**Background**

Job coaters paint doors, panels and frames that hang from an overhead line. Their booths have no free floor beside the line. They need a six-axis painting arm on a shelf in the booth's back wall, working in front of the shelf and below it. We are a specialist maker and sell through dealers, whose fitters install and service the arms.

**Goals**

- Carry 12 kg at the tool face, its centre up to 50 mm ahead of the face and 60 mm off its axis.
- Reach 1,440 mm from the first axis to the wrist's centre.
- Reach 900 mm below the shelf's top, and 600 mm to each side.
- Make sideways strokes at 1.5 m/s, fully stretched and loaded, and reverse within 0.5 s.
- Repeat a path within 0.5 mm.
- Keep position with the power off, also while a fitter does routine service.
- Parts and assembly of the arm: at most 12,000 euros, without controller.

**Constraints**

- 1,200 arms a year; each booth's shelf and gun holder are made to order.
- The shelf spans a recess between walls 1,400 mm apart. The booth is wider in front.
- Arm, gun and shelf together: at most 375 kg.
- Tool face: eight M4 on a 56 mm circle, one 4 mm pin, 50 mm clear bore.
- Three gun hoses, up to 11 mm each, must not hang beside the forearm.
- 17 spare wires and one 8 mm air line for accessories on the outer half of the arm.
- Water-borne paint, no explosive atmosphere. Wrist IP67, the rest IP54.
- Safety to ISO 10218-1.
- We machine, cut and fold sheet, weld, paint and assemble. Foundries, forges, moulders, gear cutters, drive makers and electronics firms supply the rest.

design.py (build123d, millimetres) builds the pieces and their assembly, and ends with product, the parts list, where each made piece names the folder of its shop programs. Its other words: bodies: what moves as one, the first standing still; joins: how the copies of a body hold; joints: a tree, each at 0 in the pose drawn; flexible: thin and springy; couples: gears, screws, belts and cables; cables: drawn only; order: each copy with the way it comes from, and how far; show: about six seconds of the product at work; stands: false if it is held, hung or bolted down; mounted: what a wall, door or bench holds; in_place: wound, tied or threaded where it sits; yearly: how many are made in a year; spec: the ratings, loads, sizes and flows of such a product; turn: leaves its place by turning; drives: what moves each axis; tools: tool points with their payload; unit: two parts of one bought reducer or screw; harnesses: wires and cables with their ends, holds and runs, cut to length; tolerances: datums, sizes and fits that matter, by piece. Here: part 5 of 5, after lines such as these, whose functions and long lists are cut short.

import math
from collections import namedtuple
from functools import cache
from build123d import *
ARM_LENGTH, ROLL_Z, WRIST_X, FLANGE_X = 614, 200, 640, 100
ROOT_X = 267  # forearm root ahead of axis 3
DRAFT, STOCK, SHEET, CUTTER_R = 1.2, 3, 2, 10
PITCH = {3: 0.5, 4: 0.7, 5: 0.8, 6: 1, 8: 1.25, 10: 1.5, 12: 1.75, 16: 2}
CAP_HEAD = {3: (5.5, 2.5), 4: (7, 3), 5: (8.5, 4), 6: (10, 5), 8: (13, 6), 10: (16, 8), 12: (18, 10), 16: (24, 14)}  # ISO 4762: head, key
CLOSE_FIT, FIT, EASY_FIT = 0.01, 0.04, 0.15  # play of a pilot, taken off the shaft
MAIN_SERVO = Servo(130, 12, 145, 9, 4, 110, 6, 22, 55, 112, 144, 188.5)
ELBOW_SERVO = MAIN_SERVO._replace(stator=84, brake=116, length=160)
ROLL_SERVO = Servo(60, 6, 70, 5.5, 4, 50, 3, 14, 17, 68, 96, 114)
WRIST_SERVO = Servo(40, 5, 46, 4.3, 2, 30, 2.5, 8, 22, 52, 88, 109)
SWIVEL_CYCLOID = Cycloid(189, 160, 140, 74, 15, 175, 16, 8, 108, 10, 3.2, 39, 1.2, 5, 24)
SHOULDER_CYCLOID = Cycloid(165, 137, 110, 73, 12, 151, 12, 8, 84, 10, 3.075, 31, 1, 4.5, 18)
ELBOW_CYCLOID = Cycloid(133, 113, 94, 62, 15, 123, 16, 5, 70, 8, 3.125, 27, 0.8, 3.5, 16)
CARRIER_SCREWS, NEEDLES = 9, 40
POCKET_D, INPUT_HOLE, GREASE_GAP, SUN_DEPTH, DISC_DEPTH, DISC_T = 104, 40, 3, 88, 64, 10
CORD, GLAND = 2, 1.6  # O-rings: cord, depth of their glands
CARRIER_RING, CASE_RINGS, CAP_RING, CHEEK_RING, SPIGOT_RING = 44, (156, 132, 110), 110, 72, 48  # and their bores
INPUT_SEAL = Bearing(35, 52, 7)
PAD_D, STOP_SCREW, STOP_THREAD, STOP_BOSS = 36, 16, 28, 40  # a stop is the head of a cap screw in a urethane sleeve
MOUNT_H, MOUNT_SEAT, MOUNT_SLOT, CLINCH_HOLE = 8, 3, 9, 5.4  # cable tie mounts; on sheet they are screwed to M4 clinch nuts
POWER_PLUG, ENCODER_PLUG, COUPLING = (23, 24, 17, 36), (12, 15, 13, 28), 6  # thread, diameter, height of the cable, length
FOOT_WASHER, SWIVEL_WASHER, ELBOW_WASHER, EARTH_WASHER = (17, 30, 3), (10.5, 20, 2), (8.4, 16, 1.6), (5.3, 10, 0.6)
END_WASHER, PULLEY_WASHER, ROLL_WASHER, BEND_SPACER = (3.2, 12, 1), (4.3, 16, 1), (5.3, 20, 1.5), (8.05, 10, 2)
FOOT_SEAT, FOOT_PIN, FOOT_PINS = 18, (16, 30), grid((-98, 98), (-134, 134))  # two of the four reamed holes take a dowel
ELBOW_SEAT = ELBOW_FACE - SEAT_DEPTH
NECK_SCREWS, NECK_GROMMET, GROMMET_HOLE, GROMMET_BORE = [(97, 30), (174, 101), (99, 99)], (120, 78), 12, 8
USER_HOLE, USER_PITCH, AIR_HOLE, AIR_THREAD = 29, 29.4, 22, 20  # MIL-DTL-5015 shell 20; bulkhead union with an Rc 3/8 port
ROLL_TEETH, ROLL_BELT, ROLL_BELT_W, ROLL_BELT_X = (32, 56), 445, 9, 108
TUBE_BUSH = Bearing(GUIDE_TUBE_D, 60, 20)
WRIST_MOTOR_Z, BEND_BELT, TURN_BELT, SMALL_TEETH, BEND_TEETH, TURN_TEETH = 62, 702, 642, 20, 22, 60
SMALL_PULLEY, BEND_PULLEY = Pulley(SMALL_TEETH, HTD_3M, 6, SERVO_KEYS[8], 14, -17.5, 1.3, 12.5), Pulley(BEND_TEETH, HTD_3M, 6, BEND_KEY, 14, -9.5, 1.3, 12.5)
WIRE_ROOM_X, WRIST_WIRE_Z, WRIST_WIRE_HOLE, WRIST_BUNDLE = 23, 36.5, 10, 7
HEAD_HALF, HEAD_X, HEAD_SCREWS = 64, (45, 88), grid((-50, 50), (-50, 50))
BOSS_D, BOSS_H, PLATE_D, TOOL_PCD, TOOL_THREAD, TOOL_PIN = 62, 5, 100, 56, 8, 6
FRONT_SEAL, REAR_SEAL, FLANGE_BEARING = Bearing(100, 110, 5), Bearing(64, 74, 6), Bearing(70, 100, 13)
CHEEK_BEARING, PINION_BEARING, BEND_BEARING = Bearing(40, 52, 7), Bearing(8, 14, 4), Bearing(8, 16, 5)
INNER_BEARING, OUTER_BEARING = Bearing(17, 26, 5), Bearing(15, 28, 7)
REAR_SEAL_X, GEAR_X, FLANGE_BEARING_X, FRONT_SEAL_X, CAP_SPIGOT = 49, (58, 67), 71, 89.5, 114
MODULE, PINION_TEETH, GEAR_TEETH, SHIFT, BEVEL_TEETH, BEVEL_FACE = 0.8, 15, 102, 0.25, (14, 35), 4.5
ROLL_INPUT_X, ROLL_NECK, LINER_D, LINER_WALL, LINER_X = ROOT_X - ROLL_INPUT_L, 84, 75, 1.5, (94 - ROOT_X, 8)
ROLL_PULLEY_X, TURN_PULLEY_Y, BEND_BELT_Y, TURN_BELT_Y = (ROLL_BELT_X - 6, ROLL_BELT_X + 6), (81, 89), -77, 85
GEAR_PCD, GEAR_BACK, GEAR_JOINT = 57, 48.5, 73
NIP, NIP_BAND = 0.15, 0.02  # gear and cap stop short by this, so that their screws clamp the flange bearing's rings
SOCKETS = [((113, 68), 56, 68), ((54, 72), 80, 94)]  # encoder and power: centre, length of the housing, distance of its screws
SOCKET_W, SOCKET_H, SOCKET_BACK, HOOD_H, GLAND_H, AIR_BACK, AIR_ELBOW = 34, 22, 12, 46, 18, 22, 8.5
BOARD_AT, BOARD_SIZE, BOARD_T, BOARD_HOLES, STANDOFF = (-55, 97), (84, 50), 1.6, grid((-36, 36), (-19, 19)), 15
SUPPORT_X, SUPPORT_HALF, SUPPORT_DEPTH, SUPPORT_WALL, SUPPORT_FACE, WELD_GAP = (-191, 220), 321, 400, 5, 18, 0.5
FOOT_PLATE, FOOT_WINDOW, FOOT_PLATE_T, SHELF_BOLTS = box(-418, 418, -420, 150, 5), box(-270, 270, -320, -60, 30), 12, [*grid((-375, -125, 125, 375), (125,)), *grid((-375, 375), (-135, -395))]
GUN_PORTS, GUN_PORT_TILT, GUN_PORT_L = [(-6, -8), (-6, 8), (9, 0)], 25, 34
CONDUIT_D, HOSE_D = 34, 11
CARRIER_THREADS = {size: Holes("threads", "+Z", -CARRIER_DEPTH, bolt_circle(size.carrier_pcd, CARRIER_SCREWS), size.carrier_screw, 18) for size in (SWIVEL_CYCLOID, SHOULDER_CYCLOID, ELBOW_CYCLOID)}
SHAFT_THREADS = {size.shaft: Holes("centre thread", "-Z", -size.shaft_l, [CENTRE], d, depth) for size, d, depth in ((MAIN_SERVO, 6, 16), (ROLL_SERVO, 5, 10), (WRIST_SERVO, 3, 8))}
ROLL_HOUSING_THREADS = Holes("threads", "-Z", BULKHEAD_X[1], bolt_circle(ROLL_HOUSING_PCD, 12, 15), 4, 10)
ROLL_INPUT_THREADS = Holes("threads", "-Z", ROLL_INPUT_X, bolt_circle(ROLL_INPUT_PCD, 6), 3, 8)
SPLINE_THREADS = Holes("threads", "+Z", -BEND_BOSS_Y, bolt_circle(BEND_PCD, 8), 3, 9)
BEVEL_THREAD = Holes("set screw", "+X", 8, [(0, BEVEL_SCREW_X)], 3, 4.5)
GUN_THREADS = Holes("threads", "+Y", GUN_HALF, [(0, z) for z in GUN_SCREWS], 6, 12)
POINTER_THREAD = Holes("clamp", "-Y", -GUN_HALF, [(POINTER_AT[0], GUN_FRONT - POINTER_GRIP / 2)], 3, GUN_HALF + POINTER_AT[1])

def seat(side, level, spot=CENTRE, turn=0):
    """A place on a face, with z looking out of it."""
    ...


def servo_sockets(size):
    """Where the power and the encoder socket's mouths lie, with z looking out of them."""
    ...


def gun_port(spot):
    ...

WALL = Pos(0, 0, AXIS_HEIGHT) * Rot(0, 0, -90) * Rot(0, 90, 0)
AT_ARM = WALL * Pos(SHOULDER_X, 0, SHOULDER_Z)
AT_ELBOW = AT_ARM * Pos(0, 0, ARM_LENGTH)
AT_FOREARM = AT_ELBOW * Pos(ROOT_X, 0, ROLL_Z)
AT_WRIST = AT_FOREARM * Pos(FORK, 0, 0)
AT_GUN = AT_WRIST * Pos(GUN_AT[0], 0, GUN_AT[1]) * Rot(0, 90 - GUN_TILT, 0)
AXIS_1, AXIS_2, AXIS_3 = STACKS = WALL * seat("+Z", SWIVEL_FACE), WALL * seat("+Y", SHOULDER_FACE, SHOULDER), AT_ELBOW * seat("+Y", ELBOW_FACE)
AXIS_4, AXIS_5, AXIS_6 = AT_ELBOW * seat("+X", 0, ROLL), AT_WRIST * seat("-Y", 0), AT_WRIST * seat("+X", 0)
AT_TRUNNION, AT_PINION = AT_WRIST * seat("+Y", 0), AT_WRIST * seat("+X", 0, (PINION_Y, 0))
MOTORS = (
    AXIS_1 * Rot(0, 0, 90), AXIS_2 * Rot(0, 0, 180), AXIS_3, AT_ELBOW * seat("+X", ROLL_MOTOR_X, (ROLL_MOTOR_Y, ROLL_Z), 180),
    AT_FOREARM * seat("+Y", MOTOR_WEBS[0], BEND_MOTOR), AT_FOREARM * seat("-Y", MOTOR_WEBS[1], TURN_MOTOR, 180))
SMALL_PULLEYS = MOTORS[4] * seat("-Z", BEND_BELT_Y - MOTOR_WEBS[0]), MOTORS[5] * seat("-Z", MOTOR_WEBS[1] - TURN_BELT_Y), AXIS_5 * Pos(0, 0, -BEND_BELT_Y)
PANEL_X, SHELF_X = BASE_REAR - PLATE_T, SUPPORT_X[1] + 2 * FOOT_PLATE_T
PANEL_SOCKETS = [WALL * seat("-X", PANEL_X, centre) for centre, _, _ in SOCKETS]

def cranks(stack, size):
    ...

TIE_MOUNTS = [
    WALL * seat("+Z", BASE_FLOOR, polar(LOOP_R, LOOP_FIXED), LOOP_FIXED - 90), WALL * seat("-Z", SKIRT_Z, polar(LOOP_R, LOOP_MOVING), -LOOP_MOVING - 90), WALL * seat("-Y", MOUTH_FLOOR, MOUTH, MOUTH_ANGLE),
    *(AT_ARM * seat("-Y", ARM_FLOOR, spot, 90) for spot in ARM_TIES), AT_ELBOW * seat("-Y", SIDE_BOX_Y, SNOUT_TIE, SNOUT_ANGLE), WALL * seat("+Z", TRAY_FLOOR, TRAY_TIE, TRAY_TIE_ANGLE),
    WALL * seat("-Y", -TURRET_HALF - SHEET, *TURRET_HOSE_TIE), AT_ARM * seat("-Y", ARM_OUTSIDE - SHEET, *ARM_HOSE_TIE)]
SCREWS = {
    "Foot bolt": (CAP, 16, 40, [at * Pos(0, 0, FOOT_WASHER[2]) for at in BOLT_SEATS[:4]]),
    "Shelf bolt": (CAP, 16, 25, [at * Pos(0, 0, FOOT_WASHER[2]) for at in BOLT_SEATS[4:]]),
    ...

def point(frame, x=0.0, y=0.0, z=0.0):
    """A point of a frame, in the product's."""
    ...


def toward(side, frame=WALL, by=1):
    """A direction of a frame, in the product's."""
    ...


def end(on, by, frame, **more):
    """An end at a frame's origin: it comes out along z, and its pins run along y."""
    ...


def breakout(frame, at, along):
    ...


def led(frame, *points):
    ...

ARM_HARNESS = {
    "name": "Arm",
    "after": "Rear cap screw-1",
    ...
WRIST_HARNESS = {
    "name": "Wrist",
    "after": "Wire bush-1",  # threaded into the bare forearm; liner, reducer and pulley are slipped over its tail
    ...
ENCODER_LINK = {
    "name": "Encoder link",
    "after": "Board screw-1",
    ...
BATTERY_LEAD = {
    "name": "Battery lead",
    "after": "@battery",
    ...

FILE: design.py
SUPPLY_CABLES = [{
    "name": f"{name} cable",
    "ends": {"hood": end(f"{name} socket-1", f"heavy-duty {pins}", at * Pos(0, 0, SOCKET_H + HOOD_H + GLAND_H), drawn=f"{name} hood-1"), "controller": {"by": "open", "at": point(WALL, SHELF_X - d / 2, -690, z), "out": toward("+Y")}},
    "runs": [["hood", length, *led(WALL, (-415, y - 50, 68), (-410, -130, z - 30), (-250, -240, z - 30), (0, -330, z - 20), (170, -450, z)), "controller"]],
    "cables": [{"kind": f"ready-made {name.lower()} cable", "d": d, "from": "hood", "to": "controller"}],
} for name, pins, d, length, z, at, ((y, _), _, _) in zip(("Encoder", "Power"), (24, 40), (12, 19), (1330, 1270), (72, 92), PANEL_SOCKETS, SOCKETS)]


def laid(body, frame, *places):
    """Places on a body, each with the way that the hose runs there."""
    return [[body, *breakout(frame, at, along).values()] for at, along in places]


def dress_pack(d, aside):
    """From the booth along the shelf, over the turret and up the lower arm."""
    return [*laid("ground", WALL, ((SHELF_X - d / 2, -690, 130 + aside), (0, 1, 0)), ((SUPPORT_X[1] - 25, -440, 125 + aside), (-1, 2, 0)), ((-20, -280, 85 + aside), (-2, 1, 0.5))),
            *laid("turret", TIE_MOUNTS[7], ((0, -aside, MOUNT_H + CONDUIT_D / 2), (1, 0, 0))),
            *laid("lower arm", AT_ARM, ((15 + aside, -215, -44 - aside / 2), (1, 0, 2)), ((60 + aside, -215, 128), (0, 0, 1))), *laid("lower arm", TIE_MOUNTS[8], ((0, -aside, MOUNT_H + CONDUIT_D / 2), (1, 0, 0)))]


# The paint line is the booth's dress pack, slack for the painting stroke only: paint and atomising air in a black conduit, trigger air in a grey hose beside it, and all on through axis 4 and the wrist's bore.
PAINT_LINE = [{"d": CONDUIT_D, "finish": "black plastic", "through": [
    *dress_pack(CONDUIT_D, 0), *laid("elbow housing", AT_ELBOW, ((-120, -150, 20), (-1, 2, 2)), ((-80, -35, 155), (1, 1, 1)), ((40, 0, ROLL_Z), (1, 0, 0)))]}]
BESIDE_CONDUIT = [*dress_pack(HOSE_D, (CONDUIT_D + HOSE_D) / 2), *laid("elbow housing", AT_ELBOW, ((-85, -160, 10), (-1, 2, 3)), ((-45, -45, 135), (1, 1, 1.2)))]
PAINT_LINE += [{"d": HOSE_D, "finish": finish, "through": [
    *start, *laid("elbow housing", AT_ELBOW, ((40, y, ROLL_Z + z), (1, 0, 0))), *laid("forearm", AT_FOREARM, ((40, y, z), (1, 0, 0)), ((170, y, z), (1, 0, 0))),
    *laid("flange", AT_WRIST, ((52, y, z), (1, 0, 0))),
    *laid("flange", AT_GUN * gun_port(spot), ((0, 0, GUN_PORT_L), (0, 0, -1)))]}
    for spot, (y, z), finish, start in zip(GUN_PORTS, ((-6, 4), (6, 4), (0, -7)), ("#e0261c plastic", "#e0261c plastic", "#a8a8a4 plastic"), ([], [], BESIDE_CONDUIT))]


# ---- The product
def copies(*names):
    """Every copy of these screws."""
    return [f"{name}-{k + 1}" for name in names for k in range(len(SCREWS[name][3]))]


def numbered(number, *names):
    return [f"{name}-{number}" for name in names]


def plugs(*numbers):
    return [f"Small grease plug-{k}" for k in numbers]


def carrier_washers(axis):
    return [f"{axis} carrier washer-{k + 1}" for k in range(CARRIER_SCREWS)]


def motor(size, number=1):
    """A motor's standing parts."""
    return numbered(number, f"{size} stator", f"{size} brake", f"{size} encoder")


def bearing(name, number=1):
    return numbered(number, f"{name} bearing outer", f"{name} bearing inner")


def made(material, finish, *names):
    return {name: {"folder": name.lower().replace(" ", "_"), "material": material, "finish": finish} for name in names}


def thread(male, d, pitch, start, length):
    return [{"male": male, "d": d, "pitch": pitch, "from": point(start), "to": point(start, z=length)}]


def tapped(cut):
    return [thread(False, cut.d, PITCH[cut.d], seat(cut.side, cut.level, spot), -cut.depth)[0] for spot in cut.spots]


def bought(name, finish, material, grams, threads=None):
    return {"bought": name, "finish": finish, "material": material, "grams": grams, **({"threads": threads} if threads else {})}


def steel(name, grams, threads=None):
    return bought(name, "steel", "steel", grams, threads)


def servo(size, rating, sizes, stator, rotor, brake, encoder):
    name, large = f"AC servo motor {rating}, 200 V, with 24 V holding brake and absolute encoder", sizes.frame > 100
    power, signal = (large and thread(True, plug[0], 1, at, COUPLING) for plug, at in zip((POWER_PLUG, ENCODER_PLUG), servo_sockets(sizes)))
    return {f"{size} stator": bought(name, "black paint", "steel", stator, power), f"{size} rotor": steel(name, rotor, tapped(SHAFT_THREADS[sizes.shaft])),
            f"{size} brake": bought(name, "black paint", "steel", brake), f"{size} encoder": bought(name, "black plastic", "PBT", encoder, signal)}


def cycloid(axis, name, size, case, carrier, wheel, crank, flange):
    parts = {"reducer case": case, "cycloid disc": wheel, "crankshaft": crank, "hold flange": flange, "input gear": 320}
    return {f"{axis} reducer carrier": steel(name, carrier, tapped(CARRIER_THREADS[size])), **{f"{axis} {part}": steel(name, grams) for part, grams in parts.items()}}


def rings(name, kind, size, grams):
    return {f"{name} bearing {ring}": steel("{}, {} x {} x {}".format(kind, *size), grams * share) for ring, share in (("outer", 0.45), ("inner", 0.55))}


def seal(size, kind, rubber, grams):
    return bought("rotary shaft seal {} x {} x {}, {}".format(*size, kind), "black rubber", f"{rubber} rubber", grams)


def hinge(name, on, moves, frame, *ends):
    return {"name": name, "type": "hinge", "on": on, "moves": moves, "at": point(frame), "axis": toward("+Z", frame), **({"range": list(ends)} if ends else {})}


def cycloid_hinges(axis, carrier, stack, size):
    """Both cranks turn in the carrier; the discs ride on their eccentrics."""
    first, second = cranks(stack * Pos(0, 0, -DISC_DEPTH - DISC_T), size)
    return [hinge(f"{axis} crank 1", carrier, f"{axis} crank 1", first), hinge(f"{axis} crank 2", carrier, f"{axis} crank 2", second),
            *(hinge(f"{axis} disc {k}", f"{axis} crank 1", f"{axis} disc {k}", first * Pos(s * size.throw, 0, s * DISC_T / 2)) for k, s in ((1, 1), (2, -1)))]


def cycloid_couples(axis, size, sense):
    """A turn of the cranks moves the case by one needle; the discs circle without turning."""
    gear, case = numbered(1, f"{axis.title()} input gear", f"{axis.title()} reducer case")
    crank, wheel = ({k: f"{axis.title()} {name}-{k}" for k in (1, 2)} for name in ("crankshaft", "cycloid disc"))
    stages = [("crank 1", axis, sense * NEEDLES, wheel[1], case), ("rotor", f"{axis} crank 1", -size.first_stage, gear, crank[1]), ("crank 2", f"{axis} rotor", -1 / size.first_stage, crank[2], gear),
              *((f"disc {k}", f"{axis} crank 2", -1, wheel[k], crank[2]) for k in (1, 2))]
    return [{"follows": f"{axis} {name}", "drive": drive, "ratio": ratio, "between": between, "unit": True} for name, drive, ratio, *between in stages]


def put(what, side=None, travel=60, frame=WALL):
    return {"put": [what] if isinstance(what, str) else what, **({"from": toward(side, frame), "travel": travel} if side else {})}


def group(name, first, *steps):
    return {"group": name, "steps": [put(first), *steps]}


def reducer_steps(axis, stack):
    return [
        group(f"{axis} reducer", [*numbered(1, f"{axis} reducer case", f"{axis} reducer carrier", f"{axis} hold flange"), *(f"{axis} {name}-{k}" for name in ("cycloid disc", "crankshaft") for k in (1, 2))],
              put(f"{axis} O-ring-1", "-Z", 40, stack)),
        put(f"@{axis} reducer", "+Z", 120, stack), put(copies(f"{axis} case screw"), "+Z", 100, stack)]


def motor_steps(axis, size, number, k):
    stack = STACKS[k - 1]
    return [
        *[put(carrier_washers(axis), "+Z", 260, stack)] * (axis != "Shoulder"),  # the iron turret needs none
        put(copies(f"{axis} carrier screw"), "+Z", 260, stack), put(f"Input seal-{k}", "+Z", 260, stack),
        group(f"{axis} motor", [*motor(size, number), f"{size} rotor-{number}"], put(f"{axis} input gear-1", "-Z", 60, stack), put(f"Input gear screw-{k}", "-Z", 60, stack),
              put(f"Power plug-{k}", "+X", 30, MOTORS[k - 1]), put(f"Encoder plug-{k}", "+X", 30, MOTORS[k - 1])),
        put(f"@{axis} motor", "+Z", 400, stack), put(copies(f"{axis} motor screw"), "+Z", 220, stack)]


def wrist_motor_steps(axis, k):
    at = MOTORS[3 + k]
    return [
        group(f"{axis} motor", [*motor("Wrist", k), f"Wrist rotor-{k}"], put(f"Motor mount-{k}", "-Z", 40, at), put(copies("Wrist motor screw")[2 * k - 2:2 * k], "+Z", 120, at),
              *(put(copy, "-Z", 30, at) for copy in numbered(k, "Small pulley", "Shaft end washer", "Shaft end screw"))),
        put(f"@{axis} motor", "-Z", 150, at), put(copies("Motor mount screw")[2 * k - 2:2 * k], "-Z", 40, at)]


def screwed(piece, screws, side, travel=60):
    return [put(piece, side, travel), put(screws, side, travel)]


def tie_mounts(side, *numbers):
    return screwed([f"Tie mount-{k}" for k in numbers], [f"Tie mount screw-{k}" for k in numbers], side, 170)


def stop_pads(side, *numbers):
    return [put([f"{name}-{k}" for k in numbers], side) for name in ("Pad screw", "Stop pad")]


BLUE, WHITE = "#1c35b0 paint", "#dcdcd2 paint"
ROLL_REDUCER, BEND_REDUCER = "large-bore strain wave reducer, made to order: 142 across, bore 77, 50:1", "strain wave reducer SHD-20-80-2SH"
ENCODER_CONNECTOR, POWER_CONNECTOR = "compact heavy-duty connector, 24 crimp contacts, with hood and M20 gland", "compact heavy-duty connector, made to order: 40 crimp contacts to 16 A, with hood and M32 gland"
BEVEL_SET, SPRAY_GUN, AIR_UNION = "straight bevel gear set m0.8, 14:35, hardened and lapped", "automatic air spray gun", "bulkhead elbow union Rc 3/8 for 8 mm hose"
AXES = "swivel", "shoulder", "elbow", "roll", "bend", "turn"

product = {
    "name": "Shelf-mounted six-axis painting arm",
    "yearly": 1200,  # arms; shelf, support and gun holder are built singly for each booth
    "pieces": {
        **made("cast iron", BLUE, "Base", "Turret"),
        **made("aluminium A356", BLUE, "Lower arm", "Elbow housing", "Elbow cover", "Rear cap", "Forearm", "Right forearm cover", "Left forearm cover", "Wrist body"),  # A356-T6: the foundry heat-treats the castings before any cut
        **made("mild steel S235", BLUE, "Connector plate", "Blank plate", "Battery cover", "Tray cover", "Right turret cover", "Left turret cover", "Arm cover", "Neck plate"),

        **made("mild steel S235", WHITE, "Shelf beam", "Cross member", "Shelf plate", "Foot plate", "Support rib", "Support hood", "Support face", "Support back"),
        **made("mild steel S235", "#e0a010 paint", "Shipping bracket"),
        **made("mild steel S235", "black paint", "Wire duct"),
        **made("mild steel S235", "zinc steel", "Roll bracket", "Motor mount"),
        **made("stainless steel 304", "stainless steel", "Tool disc", "Gun post", "Pointer", "Roll shim"),
        **made("aluminium 6061-T6", "aluminium", "Swivel hub", "Roll pulley", "Turn pulley", "Bend housing", "Guide tube", "Tube flange", "Liner", "Liner ring"),
        **made("acetal (POM)", "white plastic", "Liner guide"),
        **made("aluminium 6061-T6", BLUE, "Wrist cap"),
        **made("aluminium 6063-T6", BLUE, "Cable guide"),
        **made("alloy steel 42CrMo4", "steel", "Trunnion", "Bend shaft", "Input shaft", "Pinion sleeve", "Flange gear", "Flange"),
        **made("case-hardening steel 16MnCr5", "steel", "Pinion shaft"),
        **made("ABS V0", "black plastic", "Battery holder"),
        **made("foam", "black rubber", "Notch seal", "Snout collar", "Mouth collar"),
        **made("FR4", "green plastic", "Encoder board"),
        **servo("Main", "2600 W, 8.3 N m at 3000 rpm, 5000 rpm at most", MAIN_SERVO, 5400, 1700, 1500, 300),
        **servo("Elbow", "900 W, 2.9 N m at 3000 rpm, 5000 rpm at most", ELBOW_SERVO, 3200, 1000, 1100, 300),
        **servo("Roll", "400 W, 1.27 N m at 3000 rpm, 6000 rpm at most, high-inertia rotor", ROLL_SERVO, 1000, 420, 400, 90),  # wave generator, pulley and load come to 15 times its rotor
        **servo("Wrist", "100 W, 0.32 N m at 3000 rpm, 6000 rpm at most", WRIST_SERVO, 340, 100, 200, 60),
        **cycloid("Swivel", "cycloidal reducer RV-80N-129, 784 N m", SWIVEL_CYCLOID, 2650, 2900, 780, 230, 1730),
        **cycloid("Shoulder", "cycloidal reducer Fine Cyclo UA25-124, 500 N m", SHOULDER_CYCLOID, 2600, 1750, 490, 130, 1300),
        **cycloid("Elbow", "cycloidal reducer RV-25N-126, 245 N m", ELBOW_CYCLOID, 1400, 1050, 330, 90, 520),
        "Roll wave generator": steel(ROLL_REDUCER, 950, tapped(ROLL_INPUT_THREADS)),
        "Roll circular spline": steel(ROLL_REDUCER, 1150, tapped(ROLL_HOUSING_THREADS)),
        "Roll flexspline": steel(ROLL_REDUCER, 950),
        "Bend wave generator": steel(BEND_REDUCER, 90),
        "Bend circular spline": steel(BEND_REDUCER, 210, tapped(SPLINE_THREADS)),
        "Bend flexspline": steel(BEND_REDUCER, 220),
        "Bevel pinion": steel(BEVEL_SET, 6),
        "Bevel gear": steel(BEVEL_SET, 25, tapped(BEVEL_THREAD)),
        "Roll motor pulley": bought("timing pulley 5M, 32 teeth, bore 14 with keyway", "aluminium", "aluminium", 58),
        "Small pulley": bought("timing pulley 3M, 20 teeth, bore 8 with keyway", "aluminium", "aluminium", 8),
        "Bend pulley": bought("timing pulley 3M, 22 teeth, bore 8 with keyway", "aluminium", "aluminium", 7),
        "Roll belt": bought(f"timing belt {ROLL_BELT}-5M-{ROLL_BELT_W}", "black rubber", "neoprene rubber", 15),
        "Bend belt": bought(f"timing belt {BEND_BELT}-3M-{SMALL_PULLEY.width}", "black rubber", "neoprene rubber", 11),
        "Turn belt": bought(f"timing belt {TURN_BELT}-3M-{SMALL_PULLEY.width}", "black rubber", "neoprene rubber", 10),
        **rings("Bend", "ball bearing 688-2RS", BEND_BEARING, 4),
        **rings("Bevel", "ball bearing 6803-2RS", INNER_BEARING, 8),
        **rings("Pulley", "ball bearing 6902-2RS", OUTER_BEARING, 16),
        **rings("Cheek", "ball bearing 6808-2RS", CHEEK_BEARING, 32),
        **rings("Pinion", "ball bearing MR148, play MC5", PINION_BEARING, 2),
        **{f"Needle bearing {ring}": steel("drawn cup needle bearing HK1010, 10 x 14 x 10", grams) for ring, grams in (("outer", 2.25), ("inner", 1.84))},
        **rings("Flange", "crossed roller bearing RB7013", FLANGE_BEARING, 350),
        "Tube bush": bought("polymer plain bush {} x {} x {}".format(*TUBE_BUSH), "dark grey plastic", "nylon PA66", 13),
        "Input seal": seal(INPUT_SEAL, "DIN 3760", "FKM", 18),  # up to 4,700 rpm
        "Front seal": seal(FRONT_SEAL, "slim, made to order", "NBR", 16),
        "Rear seal": seal(REAR_SEAL, "slim, made to order", "NBR", 12),
        **{f"{name} O-ring": bought(f"O-ring {bore} x {CORD}", "black rubber", "NBR rubber", round(bore / 75, 1)) for name, bore in zip(("Swivel", "Shoulder", "Elbow", "Carrier", "Cap", "Cheek", "Spigot"), (*CASE_RINGS, CARRIER_RING, CAP_RING, CHEEK_RING, SPIGOT_RING))},
        "Circlip": {**steel("internal circlip DIN 472 26 x 1.2", 1.2), "flexible": True},
        "Pulley key": steel("parallel key DIN 6885 A 3 x 3 x 6", 0.4),
        "Bevel key": steel("parallel key DIN 6885 A 2 x 2 x 10", 0.3),
        "Bend key": steel("parallel key DIN 6885 A 2 x 2 x 8", 0.25),
        "Bend spacer": steel("ground spacer ring 8 x 10 x 2", 0.4),
        "Gear shim": steel("shim ring 8 x 10, chosen from 0.1 to 0.3", 0.05),
        "Pinion shim": steel("shim ring DIN 988 6 x 12, chosen from 0.1 to 0.3", 0.13),
        "Shaft end washer": steel("washer {} x {} x {}".format(*END_WASHER), 0.8),
        "Roll washer": steel("washer {} x {} x {}".format(*ROLL_WASHER), 3.4),
        "Swivel carrier washer": steel("hardened washer 300 HV, {} x {} x {}".format(*SWIVEL_WASHER), 3.6),
        "Elbow carrier washer": steel("hardened washer 300 HV, {} x {} x {}".format(*ELBOW_WASHER), 1.8),
        "Pulley washer": steel("washer {} x {} x {}".format(*PULLEY_WASHER), 1.3),
        "Foot washer": {"bought": "ISO7089 M16"},
        "Foot dowel": {"bought": "ISO2338 {}x{}".format(*FOOT_PIN)},
        "Earth washer": steel("serrated lock washer DIN 6798 A 5.3", 0.25),
        "Earth nut": {"bought": "ISO7040 M5"},
        "Clinch nut": {"bought": "CLINCH M4"},
        "Battery screw": {"bought": "TAPPING 2.9x9.5"},
        "Dowel pin": {"bought": "ISO2338 4x10"},
        "Grease nipple": steel("grease nipple DIN 71412 A M6", 3, thread(True, 6, PITCH[6], Pos(), -5.5)),
        "Stop pad": bought(f"urethane sleeve {PAD_D} x {CAP_HEAD[STOP_SCREW][0]} x {STOP_SCREW}, 90 Shore A", "black rubber", "polyurethane rubber", 11),
        "Tie mount": bought("screw-down cable tie mount", "black plastic", "nylon PA66", 3),
        "Standoff": bought(f"hexagon spacer M3 x {STANDOFF}, tapped through", "brass", "brass", 3, thread(False, 3, PITCH[3], Pos(), STANDOFF)),
        "Grommet": bought(f"rubber grommet {GROMMET_HOLE} x {GROMMET_BORE} x {SHEET}", "black rubber", "NBR rubber", 1),
        "Wire bush": bought(f"cable bush {WRIST_BUNDLE} x {WRIST_WIRE_HOLE}", "black rubber", "NBR rubber", 1),
        "Battery": bought("lithium battery pack 2 x ER6 in parallel, 3.6 V, not rechargeable, with leads", "dark grey plastic", "PVC", 38),
        "Encoder socket": bought(ENCODER_CONNECTOR, "grey paint", "aluminium", 110),
        "Encoder hood": bought(ENCODER_CONNECTOR, "grey paint", "aluminium", 150),
        "Power socket": bought(POWER_CONNECTOR, "grey paint", "aluminium", 160),
        "Power hood": bought(POWER_CONNECTOR, "grey paint", "aluminium", 210),
        "User socket": bought("circular socket JL05-2A20-29, 17 crimp contacts, with cap", "aluminium", "aluminium", 45),
        "Power plug": bought("angled motor plug M23, 6 contacts", "aluminium", "zinc", 90, thread(False, POWER_PLUG[0], 1, Pos(), COUPLING + 0.5)),
        "Encoder plug": bought("angled encoder plug M12, 8 contacts", "aluminium", "zinc", 25, thread(False, ENCODER_PLUG[0], 1, Pos(), COUPLING + 0.5)),
        "Air union": bought(AIR_UNION, "chrome", "brass", 55, thread(True, AIR_THREAD, 1, Pos(), -15)),
        "Union nut": bought(AIR_UNION, "chrome", "brass", 6, thread(False, AIR_THREAD, 1, Pos(), 4)),
        "Gun body": bought(SPRAY_GUN, "#1478d2 paint", "aluminium", 300, tapped(GUN_THREADS) + tapped(POINTER_THREAD)),
        "Gun air cap": bought(SPRAY_GUN, "chrome", "brass", 90),
        "Gun manifold": bought(SPRAY_GUN, "black paint", "aluminium", 70),
        **{name: {"bought": f"{standard} M{d}x{length}", "finish": "blackened steel"} for name, (standard, d, length, _) in SCREWS.items()},
    },
    "bodies": {
        "ground": ["Base-1"],
        "turret": [
            *numbered(1, "Turret", "Swivel hub", "Tray cover", "Right turret cover", "Left turret cover", "Cable guide", "Shipping bracket", "Mouth collar"), *plugs(1), "Grease plug-5", *carrier_washers("Swivel"),
            *numbered(1, "Swivel reducer carrier", "Swivel hold flange", "Shoulder reducer carrier", "Shoulder hold flange", "Clinch nut", "Hose mount screw"), *motor("Main", 1), *motor("Main", 2),
            *(copy for k in (1, 2) for copy in numbered(k, "Carrier O-ring", "Input seal", "Power plug", "Encoder plug")),
            *(copy for k in (2, 3) for copy in numbered(k, "Stop pad", "Pad screw", "Tie mount", "Tie mount screw")), *numbered(7, "Tie mount", "Tie mount screw"), "Tie mount-8",
            *copies("Swivel carrier screw", "Shoulder carrier screw", "Swivel motor screw", "Shoulder motor screw", "Hub screw", "Tray cover screw", "Right turret screw", "Left turret screw", "Guide screw", "Shipping bolt")],
        "lower arm": [
            *numbered(1, "Lower arm", "Arm cover", "Elbow reducer case", "Elbow O-ring", "Shoulder reducer case", "Shoulder O-ring"), *numbered(2, "Clinch nut", "Hose mount screw"), "Tie mount-9",
            *(copy for k in (4, 5) for copy in numbered(k, "Tie mount", "Tie mount screw")), *copies("Shoulder case screw", "Elbow case screw", "Arm cover screw"), *copies("Grease plug")[:4], "Earth washer-4", "Bonding screw-2"],
        "elbow housing": [
            *numbered(1, "Elbow housing", "Elbow cover", "Rear cap", "Wire duct", "Neck plate", "Grommet", "Roll bracket", "Roll belt", "Roll circular spline", "Guide tube", "Elbow reducer carrier", "Elbow hold flange", "Roll shim", "Notch seal"), *motor("Elbow"), *motor("Roll"),
            *numbered(2, "User socket", "Air union", "Union nut", "Roll shim", "Notch seal"), *numbered(3, "Carrier O-ring", "Input seal", "Power plug", "Encoder plug"), *numbered(4, "Stop pad", "Pad screw"), *numbered(5, "Stop pad", "Pad screw"), *numbered(6, "Tie mount", "Tie mount screw"),
            *numbered(1, "Snout collar", "Tube flange", "Liner guide"), *plugs(2, 3), *carrier_washers("Elbow"),
            *copies("Tube screw", "Elbow carrier screw", "Elbow motor screw", "Neck plate screw", "Elbow cover screw", "Rear cap screw", "Duct screw", "User socket screw", "Roll bracket screw", "Roll motor screw", "Roll housing screw")],
        "forearm": [
            *numbered(1, "Forearm", "Right forearm cover", "Left forearm cover", "Roll flexspline", "Liner", "Liner ring", "Tube bush", "Wire bush", "Motor mount", "Bend belt", "Turn belt", "Bend housing", "Bend circular spline", "Bend bearing outer"),
            *numbered(1, "Trunnion", "Cheek bearing inner", "Bevel bearing outer", "Pulley bearing outer", "Circlip"), *numbered(2, "Motor mount", "Bend bearing outer"), *motor("Wrist", 1), *motor("Wrist", 2),
            *copies("Roll output screw", "Right forearm screw", "Left forearm screw", "Wrist motor screw", "Motor mount screw", "Spline screw", "Trunnion screw"), "Spigot O-ring-1", *plugs(4)],
        "wrist": [
            *numbered(1, "Wrist body", "Wrist cap", "Bend flexspline", "Cheek bearing outer", "Flange bearing outer", "Pinion bearing outer", "Pinion sleeve", "Front seal", "Rear seal", "Grease nipple", "Needle bearing outer", "Cap O-ring"),
            *copies("Flexspline screw", "Sleeve screw", "Wrist cap screw"), "Cheek O-ring-1", *plugs(5, 6)],
        "flange": [
            *numbered(1, "Flange", "Flange gear", "Flange bearing inner", "Dowel pin", "Tool disc", "Gun post", "Gun body", "Gun air cap", "Gun manifold", "Pointer"), *copies("Flange gear screw", "Tool screw", "Gun screw", "Pointer screw")],
        **{f"{axis} {body} {k}": [f"{axis.title()} {name}-{k}"] for axis in AXES[:3] for body, name in (("crank", "crankshaft"), ("disc", "cycloid disc")) for k in (1, 2)},
        "swivel rotor": numbered(1, "Main rotor", "Swivel input gear", "Input gear screw"),
        "shoulder rotor": ["Main rotor-2", "Shoulder input gear-1", "Input gear screw-2"],
        "elbow rotor": ["Elbow rotor-1", "Elbow input gear-1", "Input gear screw-3"],
        "roll input": ["Roll wave generator-1", "Roll pulley-1", *copies("Roll pulley screw")],
        "roll rotor": numbered(1, "Roll rotor", "Roll motor pulley", "Roll washer", "Roll shaft screw"),
        "bend input": [
            *numbered(1, "Bend shaft", "Bend wave generator", "Bend bearing inner", "Bend spacer", "Bend key", "Bend pulley"), "Bend bearing inner-2", *(copy for k in (3, 4) for copy in numbered(k, "Shaft end washer", "Shaft end screw"))],
        "bend rotor": numbered(1, "Wrist rotor", "Small pulley", "Shaft end washer", "Shaft end screw"),
        "pinion": numbered(1, "Pinion shaft", "Bevel gear", "Gear shim", "Bevel key", "Bevel set screw", "Pinion bearing inner", "Needle bearing inner"),
        "turn input": numbered(1, "Input shaft", "Bevel pinion", "Pinion shim", "Shank set screw", "Bevel bearing inner", "Pulley bearing inner", "Pulley key", "Turn pulley", "Pulley washer", "Turn pulley screw"),
        "turn rotor": numbered(2, "Wrist rotor", "Small pulley", "Shaft end washer", "Shaft end screw"),
    },
    # All screws in metal but those of the covers get thread locker, pressed bearing rings retaining compound, grease plugs sealant, and covers and motor flanges a liquid gasket; these are not listed
    "joins": [
        *([f"Cross member-{k}", f"Shelf beam-{n}", "weld"] for k in (1, 2) for n in (1, 2)),
        *([f"Shelf beam-{k}", "Shelf plate-1", "weld"] for k in (1, 2)), *([f"Support rib-{k}", "Support face-1", "weld"] for k in (1, 2)),
        *([copy, "Foot plate-1", "weld"] for copy in ("Support rib-1", "Support rib-2", "Support hood-1", "Support face-1", "Support back-1")),
        ["Support face-1", "Support hood-1", "weld"], ["Support back-1", "Support hood-1", "weld"], ["Gun post-1", "Tool disc-1", "weld"],
        ["Guide tube-1", "Tube flange-1", "glue"], ["Liner-1", "Liner ring-1", "glue"], ["Snout collar-1", "Elbow housing-1", "glue"], ["Mouth collar-1", "Turret-1", "glue"],
        ["Dowel pin-1", "Flange-1", "press"], *([f"Foot dowel-{k}", "Support face-1", "press"] for k in (1, 2)),
        ["Input seal-1", "Swivel hub-1", "press"], ["Input seal-2", "Turret-1", "press"], ["Input seal-3", "Elbow housing-1", "press"],
        ["Front seal-1", "Wrist cap-1", "press"], ["Rear seal-1", "Wrist body-1", "press"], ["Wire bush-1", "Forearm-1", "press"],
        ["Cheek bearing outer-1", "Wrist body-1", "press"], ["Pulley bearing outer-1", "Trunnion-1", "press"],
        *([f"Bend bearing outer-{k}", "Bend housing-1", "press"] for k in (1, 2)), ["Pinion bearing outer-1", "Pinion sleeve-1", "press"], ["Needle bearing outer-1", "Pinion sleeve-1", "press"],
        ["Tube bush-1", "Forearm-1", "press"], ["Clinch nut-1", "Right turret cover-1", "press"], ["Clinch nut-2", "Arm cover-1", "press"],
        ["Liner ring-1", "Forearm-1", "glue"], ["Bevel pinion-1", "Input shaft-1", "glue"], *([f"Notch seal-{k}", "Elbow housing-1", "glue"] for k in (1, 2)), *([f"Stop pad-{k}", f"Pad screw-{k}", "glue"] for k in range(1, 6)),
    ],
    "joints": [
        hinge("swivel", "ground", "turret", AXIS_1, -170, 170),  # the arm's own range; on a wall the controller allows 30 each way
        hinge("shoulder", "turret", "lower arm", AXIS_2, -90, 155),
        hinge("elbow", "lower arm", "elbow housing", AT_ELBOW * seat("-Y", ELBOW_SEAT), -85, 150),
        hinge("roll", "elbow housing", "forearm", AXIS_4 * Pos(0, 0, ROOT_X), -180, 180),
        hinge("bend", "forearm", "wrist", AXIS_5, -135, 135),
        hinge("turn", "wrist", "flange", AXIS_6 * Pos(0, 0, FLANGE_X), -360, 360),
        hinge("roll input", "elbow housing", "roll input", AXIS_4 * Pos(0, 0, ROLL_INPUT_X)),
        hinge("bend input", "forearm", "bend input", SMALL_PULLEYS[2]),
        hinge("pinion", "wrist", "pinion", AT_PINION),
        hinge("turn input", "wrist", "turn input", AT_TRUNNION * Pos(0, 0, TURN_BELT_Y)),  # counted against the wrist, whose gear it drives; its bearings sit in the forearm's trunnion
        *(hinge(f"{axis} rotor", on, f"{axis} rotor", at) for axis, on, at in zip(AXES, ("turret", "turret", "elbow housing", "elbow housing", "forearm", "forearm"), MOTORS)),
        *cycloid_hinges("swivel", "turret", AXIS_1, SWIVEL_CYCLOID), *cycloid_hinges("shoulder", "turret", AXIS_2, SHOULDER_CYCLOID), *cycloid_hinges("elbow", "elbow housing", AXIS_3, ELBOW_CYCLOID),
    ],
    "couples": [
        *cycloid_couples("swivel", SWIVEL_CYCLOID, -1), *cycloid_couples("shoulder", SHOULDER_CYCLOID, 1), *cycloid_couples("elbow", ELBOW_CYCLOID, 1),
        {"follows": "roll input", "drive": "roll", "ratio": -50, "between": ["Roll wave generator-1", "Roll flexspline-1"], "unit": True},
        {"follows": "roll rotor", "drive": "roll input", "between": ["Roll motor pulley-1", "Roll pulley-1"], "belt": "Roll belt-1"},
        {"follows": "bend input", "drive": "bend", "ratio": -80, "between": ["Bend wave generator-1", "Bend flexspline-1"], "unit": True},
        {"follows": "bend rotor", "drive": "bend input", "between": ["Small pulley-1", "Bend pulley-1"], "belt": "Bend belt-1"},
        {"follows": "pinion", "drive": "turn", "ratio": -GEAR_TEETH / PINION_TEETH, "between": ["Pinion shaft-1", "Flange gear-1"]},
        {"follows": "turn input", "drive": "pinion", "ratio": -BEVEL_TEETH[1] / BEVEL_TEETH[0], "between": ["Bevel pinion-1", "Bevel gear-1"]},
        {"follows": "turn rotor", "drive": "turn input", "between": ["Small pulley-2", "Turn pulley-1"], "belt": "Turn belt-1"},
    ],
    "drives": [
        {"joint": "swivel", "by": ["Main stator-1", "Main rotor-1"], "rated": 784, "peak": 1960, "speed": 220, "brake": True},  # axes 1 to 3 are rated as their reducers
        {"joint": "shoulder", "by": ["Main stator-2", "Main rotor-2"], "rated": 500, "peak": 1250, "speed": 200, "brake": True},
        {"joint": "elbow", "by": ["Elbow stator-1", "Elbow rotor-1"], "rated": 245, "peak": 612, "speed": 220, "brake": True},
        {"joint": "roll", "by": ["Roll stator-1", "Roll rotor-1"], "rated": 33, "peak": 95, "speed": 410, "brake": True},
        {"joint": "bend", "by": ["Wrist stator-1", "Wrist rotor-1"], "rated": 22, "peak": 51, "speed": 409, "brake": True},
        {"joint": "turn", "by": ["Wrist stator-2", "Wrist rotor-2"], "rated": 9.8, "peak": 30, "speed": 610, "brake": True, "with": "bend"},
    ],
    "tools": [{"on": "Flange-1", "at": point(AXIS_6, z=FLANGE_X), "payload_kg": 12}],
    # The controller stands in a cabinet of its own, with the stop button, the contactors and all drivers. Its rails:
    # 200 V three-phase from six servo amplifiers: 12.2, 8.1, 3.9, 2.5, 0.9 and 0.9 A (peaks 31, 20, 10, 7.5, 2.9, 2.9), by the power socket to m1 to m6
    # 24 V, 2.4 A from the brake board, one output an axis, by the same socket and plugs; the stop button cuts both rails, and the brakes fall in
    # 5 V, 0.6 A from the servo board, by the encoder socket and the fused encoder board to e1 to e6; each answers on its own serial pair, and its screen runs through to the controller
    # 3.6 V, under 1 mA from the battery, by a diode and a 100 mA fuse on the encoder board to e1 to e6
    # Earth runs from the power socket to each motor's frame, and to toothed washers on connector plate, base and lower arm; the arm is not explosion-proof, so the paint is water-borne
    # 17 user wires and one air line run from the base to the elbow; the gun is worked by air alone
    "harnesses": [ARM_HARNESS, WRIST_HARNESS, ENCODER_LINK, BATTERY_LEAD, *SUPPLY_CABLES],
    "cables": PAINT_LINE,
    # The arm is built and run in upright on a stand, and then hoisted onto the support; plugs and hoods really come with their cables,
    # and the motor mounts' screws are tightened once the belts are on
    "order": [
        put(["Shelf beam-1", "Shelf beam-2"]), put(["Cross member-1", "Cross member-2"], "-X", 160), put("Shelf plate-1", "-X"),
        group("support", "Foot plate-1", put(["Support face-1", "Support back-1"], "-X"), put("Support hood-1", "-X", 420), put(["Support rib-1", "Support rib-2"], "+Z", 160), put(["Foot dowel-1", "Foot dowel-2"], "+Z")),
        put("@support", "-X"), *screwed([f"Foot washer-{k + 5}" for k in range(len(SHELF_BOLTS))], copies("Shelf bolt"), "-X"),
        put("Base-1", "+Z"), *screwed([f"Foot washer-{k}" for k in (1, 2, 3, 4)], copies("Foot bolt"), "+Z", 200), *tie_mounts("+Z", 1), *stop_pads("+Z", 1),
        put(copies("Swivel grease plug"), "-Y"), *reducer_steps("Swivel", AXIS_1),
        group("turret", "Turret-1", *screwed("Swivel hub-1", copies("Hub screw"), "-Z", 80), *tie_mounts("-Z", 2), *tie_mounts("-Y", 3), *tie_mounts("+Z", 7), *stop_pads("-Y", 2, 3),
              put(plugs(1), "+Z", 220), put("Grease plug-5", "-X"), put("Carrier O-ring-1", "-Z"), put("Carrier O-ring-2", "-Y")),
        put("@turret", "+Z", 80), *motor_steps("Swivel", "Main", 1, 1),
        group("lower arm", "Lower arm-1", *reducer_steps("Shoulder", AXIS_2), *reducer_steps("Elbow", AXIS_3), *tie_mounts("-Y", 4, 5), put(copies("Grease plug")[:4], "-Y")),
        put("@lower arm", "-Y", 160), *motor_steps("Shoulder", "Main", 2, 2),
        group("elbow", "Elbow housing-1", put("Carrier O-ring-3", "-Y"), *stop_pads("-Y", 4, 5), *tie_mounts("-Y", 6), put(plugs(2), "+Y"), put(plugs(3), "+Z"), put("Air union-2", "-X"),
              {"put": ["Union nut-2"], "path": [toward("+X", by=25), toward("-Z", by=10), toward("-Y", by=80)]},
              group("neck plate", "Neck plate-1", put("Grommet-1", "+Y")), *screwed("@neck plate", copies("Neck plate screw"), "+Y")),
        put("@elbow", "+Y", 160), *motor_steps("Elbow", "Elbow", 1, 3),
        group("forearm", "Forearm-1", put("Tube bush-1", "-X"), put("Wire bush-1", "-X"),
              group("wrist", "Wrist body-1", put("Rear seal-1", "+X"), {"put": ["Bevel gear-1"], "path": [toward("-X", by=8), toward("+Y", by=50)]},
                    group("pinion", "Pinion sleeve-1", put(bearing("Needle"), "+X"), put(bearing("Pinion"), "-X"), put("Pinion shaft-1", "+X", 70), put("Gear shim-1", "-X"), put("Bevel key-1", "-Y")),
                    *screwed("@pinion", copies("Sleeve screw"), "+X", 90), put("Bevel set screw-1", "+Y", 30),
                    group("flange", "Wrist cap-1", put("Cap O-ring-1", "-X", 30), put("Front seal-1", "+X"), put(bearing("Flange"), "-X"), put("Flange-1", "+X"), *screwed("Flange gear-1", copies("Flange gear screw"), "-X"), put("Dowel pin-1", "+X")),
                    *screwed("@flange", copies("Wrist cap screw"), "+X"), put(bearing("Cheek"), "+Y"), put(["Grease nipple-1", *plugs(5, 6)], "+Z"), put("Cheek O-ring-1", "-Y"),
                    *screwed(["Bend flexspline-1", "Bend circular spline-1"], copies("Flexspline screw"), "-Y")),
              put("@wrist", "+X", 130),
              group("bend input", "Bend housing-1", put(plugs(4), "-Y"), put("Spigot O-ring-1", "+Y"), put(bearing("Bend", 1), "+Y"), put("Bend shaft-1", "+Y"), put("Bend spacer-1", "-Y"), put(bearing("Bend", 2), "-Y"),
                    {"put": ["Bend key-1"], "path": [toward("+X", by=3), toward("-Y", by=30)]}, put("Bend pulley-1", "-Y"), *screwed("Shaft end washer-3", "Shaft end screw-3", "-Y"),
                    put("Bend wave generator-1", "+Y"), *screwed("Shaft end washer-4", "Shaft end screw-4", "+Y")),
              *screwed("@bend input", copies("Spline screw"), "-Y"),
              group("turn input", "Trunnion-1", put(bearing("Bevel"), "-Y"), put("Circlip-1", "-Y"), put(bearing("Pulley"), "+Y"),
                    group("bevel shaft", "Bevel pinion-1", put("Pinion shim-1", "+Y"), put("Input shaft-1", "+Y"), put("Shank set screw-1", "+X"), put("Pulley key-1", "+X")), put("@bevel shaft", "-Y")),
              *screwed("@turn input", copies("Trunnion screw"), "+Y"), put("Turn pulley-1", "+Y"), *screwed("Pulley washer-1", "Turn pulley screw-1", "+Y"),
              *wrist_motor_steps("Bend", 1), *wrist_motor_steps("Turn", 2), put("Bend belt-1", "-Y"), put("Turn belt-1", "+Y"),
              put("Liner ring-1", "-X"), put("Liner-1", "-X"),
              *screwed(numbered(1, "Roll flexspline", "Roll circular spline", "Roll wave generator"), copies("Roll output screw"), "-X", 180), *screwed("Roll pulley-1", copies("Roll pulley screw"), "-X", 130)),
        put("@forearm", "+X", 180), put(copies("Roll housing screw"), "-X", 150), {"put": ["Roll belt-1"], "in_place": "threaded"},
        group("Roll motor", [*motor("Roll"), "Roll rotor-1"], put("Roll bracket-1", "-X", 110), put(copies("Roll motor screw"), "+X", 120), put("Roll motor pulley-1", "-X"), *screwed("Roll washer-1", "Roll shaft screw-1", "-X")),
        put(["Roll shim-1", "Roll shim-2"], "-Y", 90), *screwed("@Roll motor", copies("Roll bracket screw"), "-Y", 90), put("Liner guide-1", "-X"),
        group("guide tube", "Guide tube-1", put("Tube flange-1", "-X")), put("@guide tube", "-X", 220), put("Notch seal-1", "-Y"), put("Notch seal-2", "-X"),
        *screwed("Rear cap-1", copies("Rear cap screw", "Tube screw"), "-X"), *screwed("User socket-2", copies("User socket screw"), "-X"),
        *screwed("Earth washer-3", "Bonding screw-1", "-X"), *screwed("Earth washer-4", "Bonding screw-2", "-Y"), put(["Mouth collar-1", "Snout collar-1"], "-Y"),
        group("panel", "Connector plate-1", put(["Encoder socket-1", "Encoder hood-1"], "-X"), put(["Power socket-1", "Power hood-1"], "-X"), *screwed("User socket-1", copies("Panel socket screw"), "-X"),
              put("Air union-1", "-X"), put("Union nut-1", "+X"), *screwed("Earth washer-1", "Earth screw-1", "-X"), *screwed("Earth washer-2", "Earth nut-1", "+X"),
              put([f"Standoff-{k}" for k in (1, 2, 3, 4)], "+X"), put(copies("Standoff screw"), "-X"), *screwed("Encoder board-1", copies("Board screw"), "+X"),
              group("battery", "Battery cover-1", put("Battery-1", "+X"), put("Battery holder-1", "+X"), put(["Battery screw-1", "Battery screw-2"], "-X")), put("@battery", "-X"), *screwed("Blank plate-1", copies("Panel cover screw"), "-X")),
        *screwed("@panel", copies("Connector plate screw"), "-X"),
        *screwed("Tray cover-1", copies("Tray cover screw"), "+Z"), *screwed("Left turret cover-1", copies("Left turret screw"), "+Y"),
        *screwed("Cable guide-1", copies("Guide screw"), "+Z"), *screwed("Shipping bracket-1", copies("Shipping bolt"), "+Z"),
        group("side cover", "Right turret cover-1", put("Clinch nut-1", "+Y")), *screwed("@side cover", copies("Right turret screw"), "-Y"),
        group("arm cover", "Arm cover-1", put("Clinch nut-2", "+Y")), *screwed("@arm cover", copies("Arm cover screw"), "-Y"), *screwed(["Tie mount-8", "Tie mount-9"], copies("Hose mount screw"), "-Y"),
        *screwed("Elbow cover-1", copies("Elbow cover screw"), "-Y"), *screwed("Wire duct-1", copies("Duct screw"), "-X"),
        *screwed("Right forearm cover-1", copies("Right forearm screw"), "-Y"), *screwed("Left forearm cover-1", copies("Left forearm screw"), "+Y"),
        group("gun holder", "Tool disc-1", put("Gun post-1", "+X")), *screwed("@gun holder", copies("Tool screw"), "+X", 20),
        put(numbered(1, "Gun body", "Gun air cap", "Gun manifold"), "-Y"), put(copies("Gun screw"), "+Y"), put("Pointer-1", "+Z", 30, AT_GUN), put("Pointer screw-1", "-Y"),
    ],
    "show": [
        {"move": {"swivel": -22, "shoulder": 25, "elbow": 10, "roll": 0, "bend": -45, "turn": 0}, "seconds": 1.2},
        {"move": {"swivel": 22, "roll": 40, "turn": -40}, "seconds": 1.4, "steady": True},
        {"move": {"shoulder": 50, "elbow": 60, "roll": 0, "bend": -70, "turn": 0}, "seconds": 0.9},
        {"move": {"swivel": -22, "roll": -40, "turn": 40}, "seconds": 1.4, "steady": True},
        {"move": {"swivel": 0, "shoulder": 35, "elbow": 20, "roll": 0, "bend": 75, "turn": 180}, "seconds": 1.1},
        {"move": dict.fromkeys(AXES, 0), "seconds": 1},
    ],
    "spec": {"grams": 316000, "mates": [["Flange-1", f"PCD {TOOL_PCD}"]]},
    "tolerances": {  # the pilots that place the flange gear against its pinion, and the lengths that nip the flange bearing
        "Wrist body": {"datums": [[FLANGE_BEARING_X, 0, 48], [FLANGE_BEARING_X + 5, 0, CAP_SPIGOT / 2]],
                       "features": [{"at": [FLANGE_BEARING_X + 5, 0, CAP_SPIGOT / 2], "size": "H7"}, {"at": [HEAD_X[1], 0, 60], "place": NIP_BAND}]},
        "Wrist cap": {"datums": [[0, 48, FLANGE_BEARING_X + FLANGE_BEARING.width], [0, FLANGE_BEARING.outer / 2, FLANGE_BEARING_X + 5]],
                      "features": [{"at": [0, (CAP_SPIGOT - CLOSE_FIT) / 2, FLANGE_BEARING_X + 5], "size": "h7"}, {"at": [0, 60, HEAD_X[1] + NIP], "place": NIP_BAND}]},
        "Flange": {"datums": [[0, 36.5, FLANGE_BEARING_X + FLANGE_BEARING.width], [0, FLANGE_BEARING.bore / 2, GEAR_JOINT + 5]], "features": [{"at": [0, 33, GEAR_JOINT], "place": NIP_BAND}]},
        "Flange gear": {"datums": [[0, 36.5, FLANGE_BEARING_X], [0, (FLANGE_BEARING.bore - CLOSE_FIT) / 2, FLANGE_BEARING_X + 1]], "features": [{"at": [0, 33, GEAR_JOINT - NIP], "place": NIP_BAND}]},
    },
    "stands": False,
    "mounted": ["Shelf beam-1", "Shelf beam-2"],  # their ends are built into the booth
}
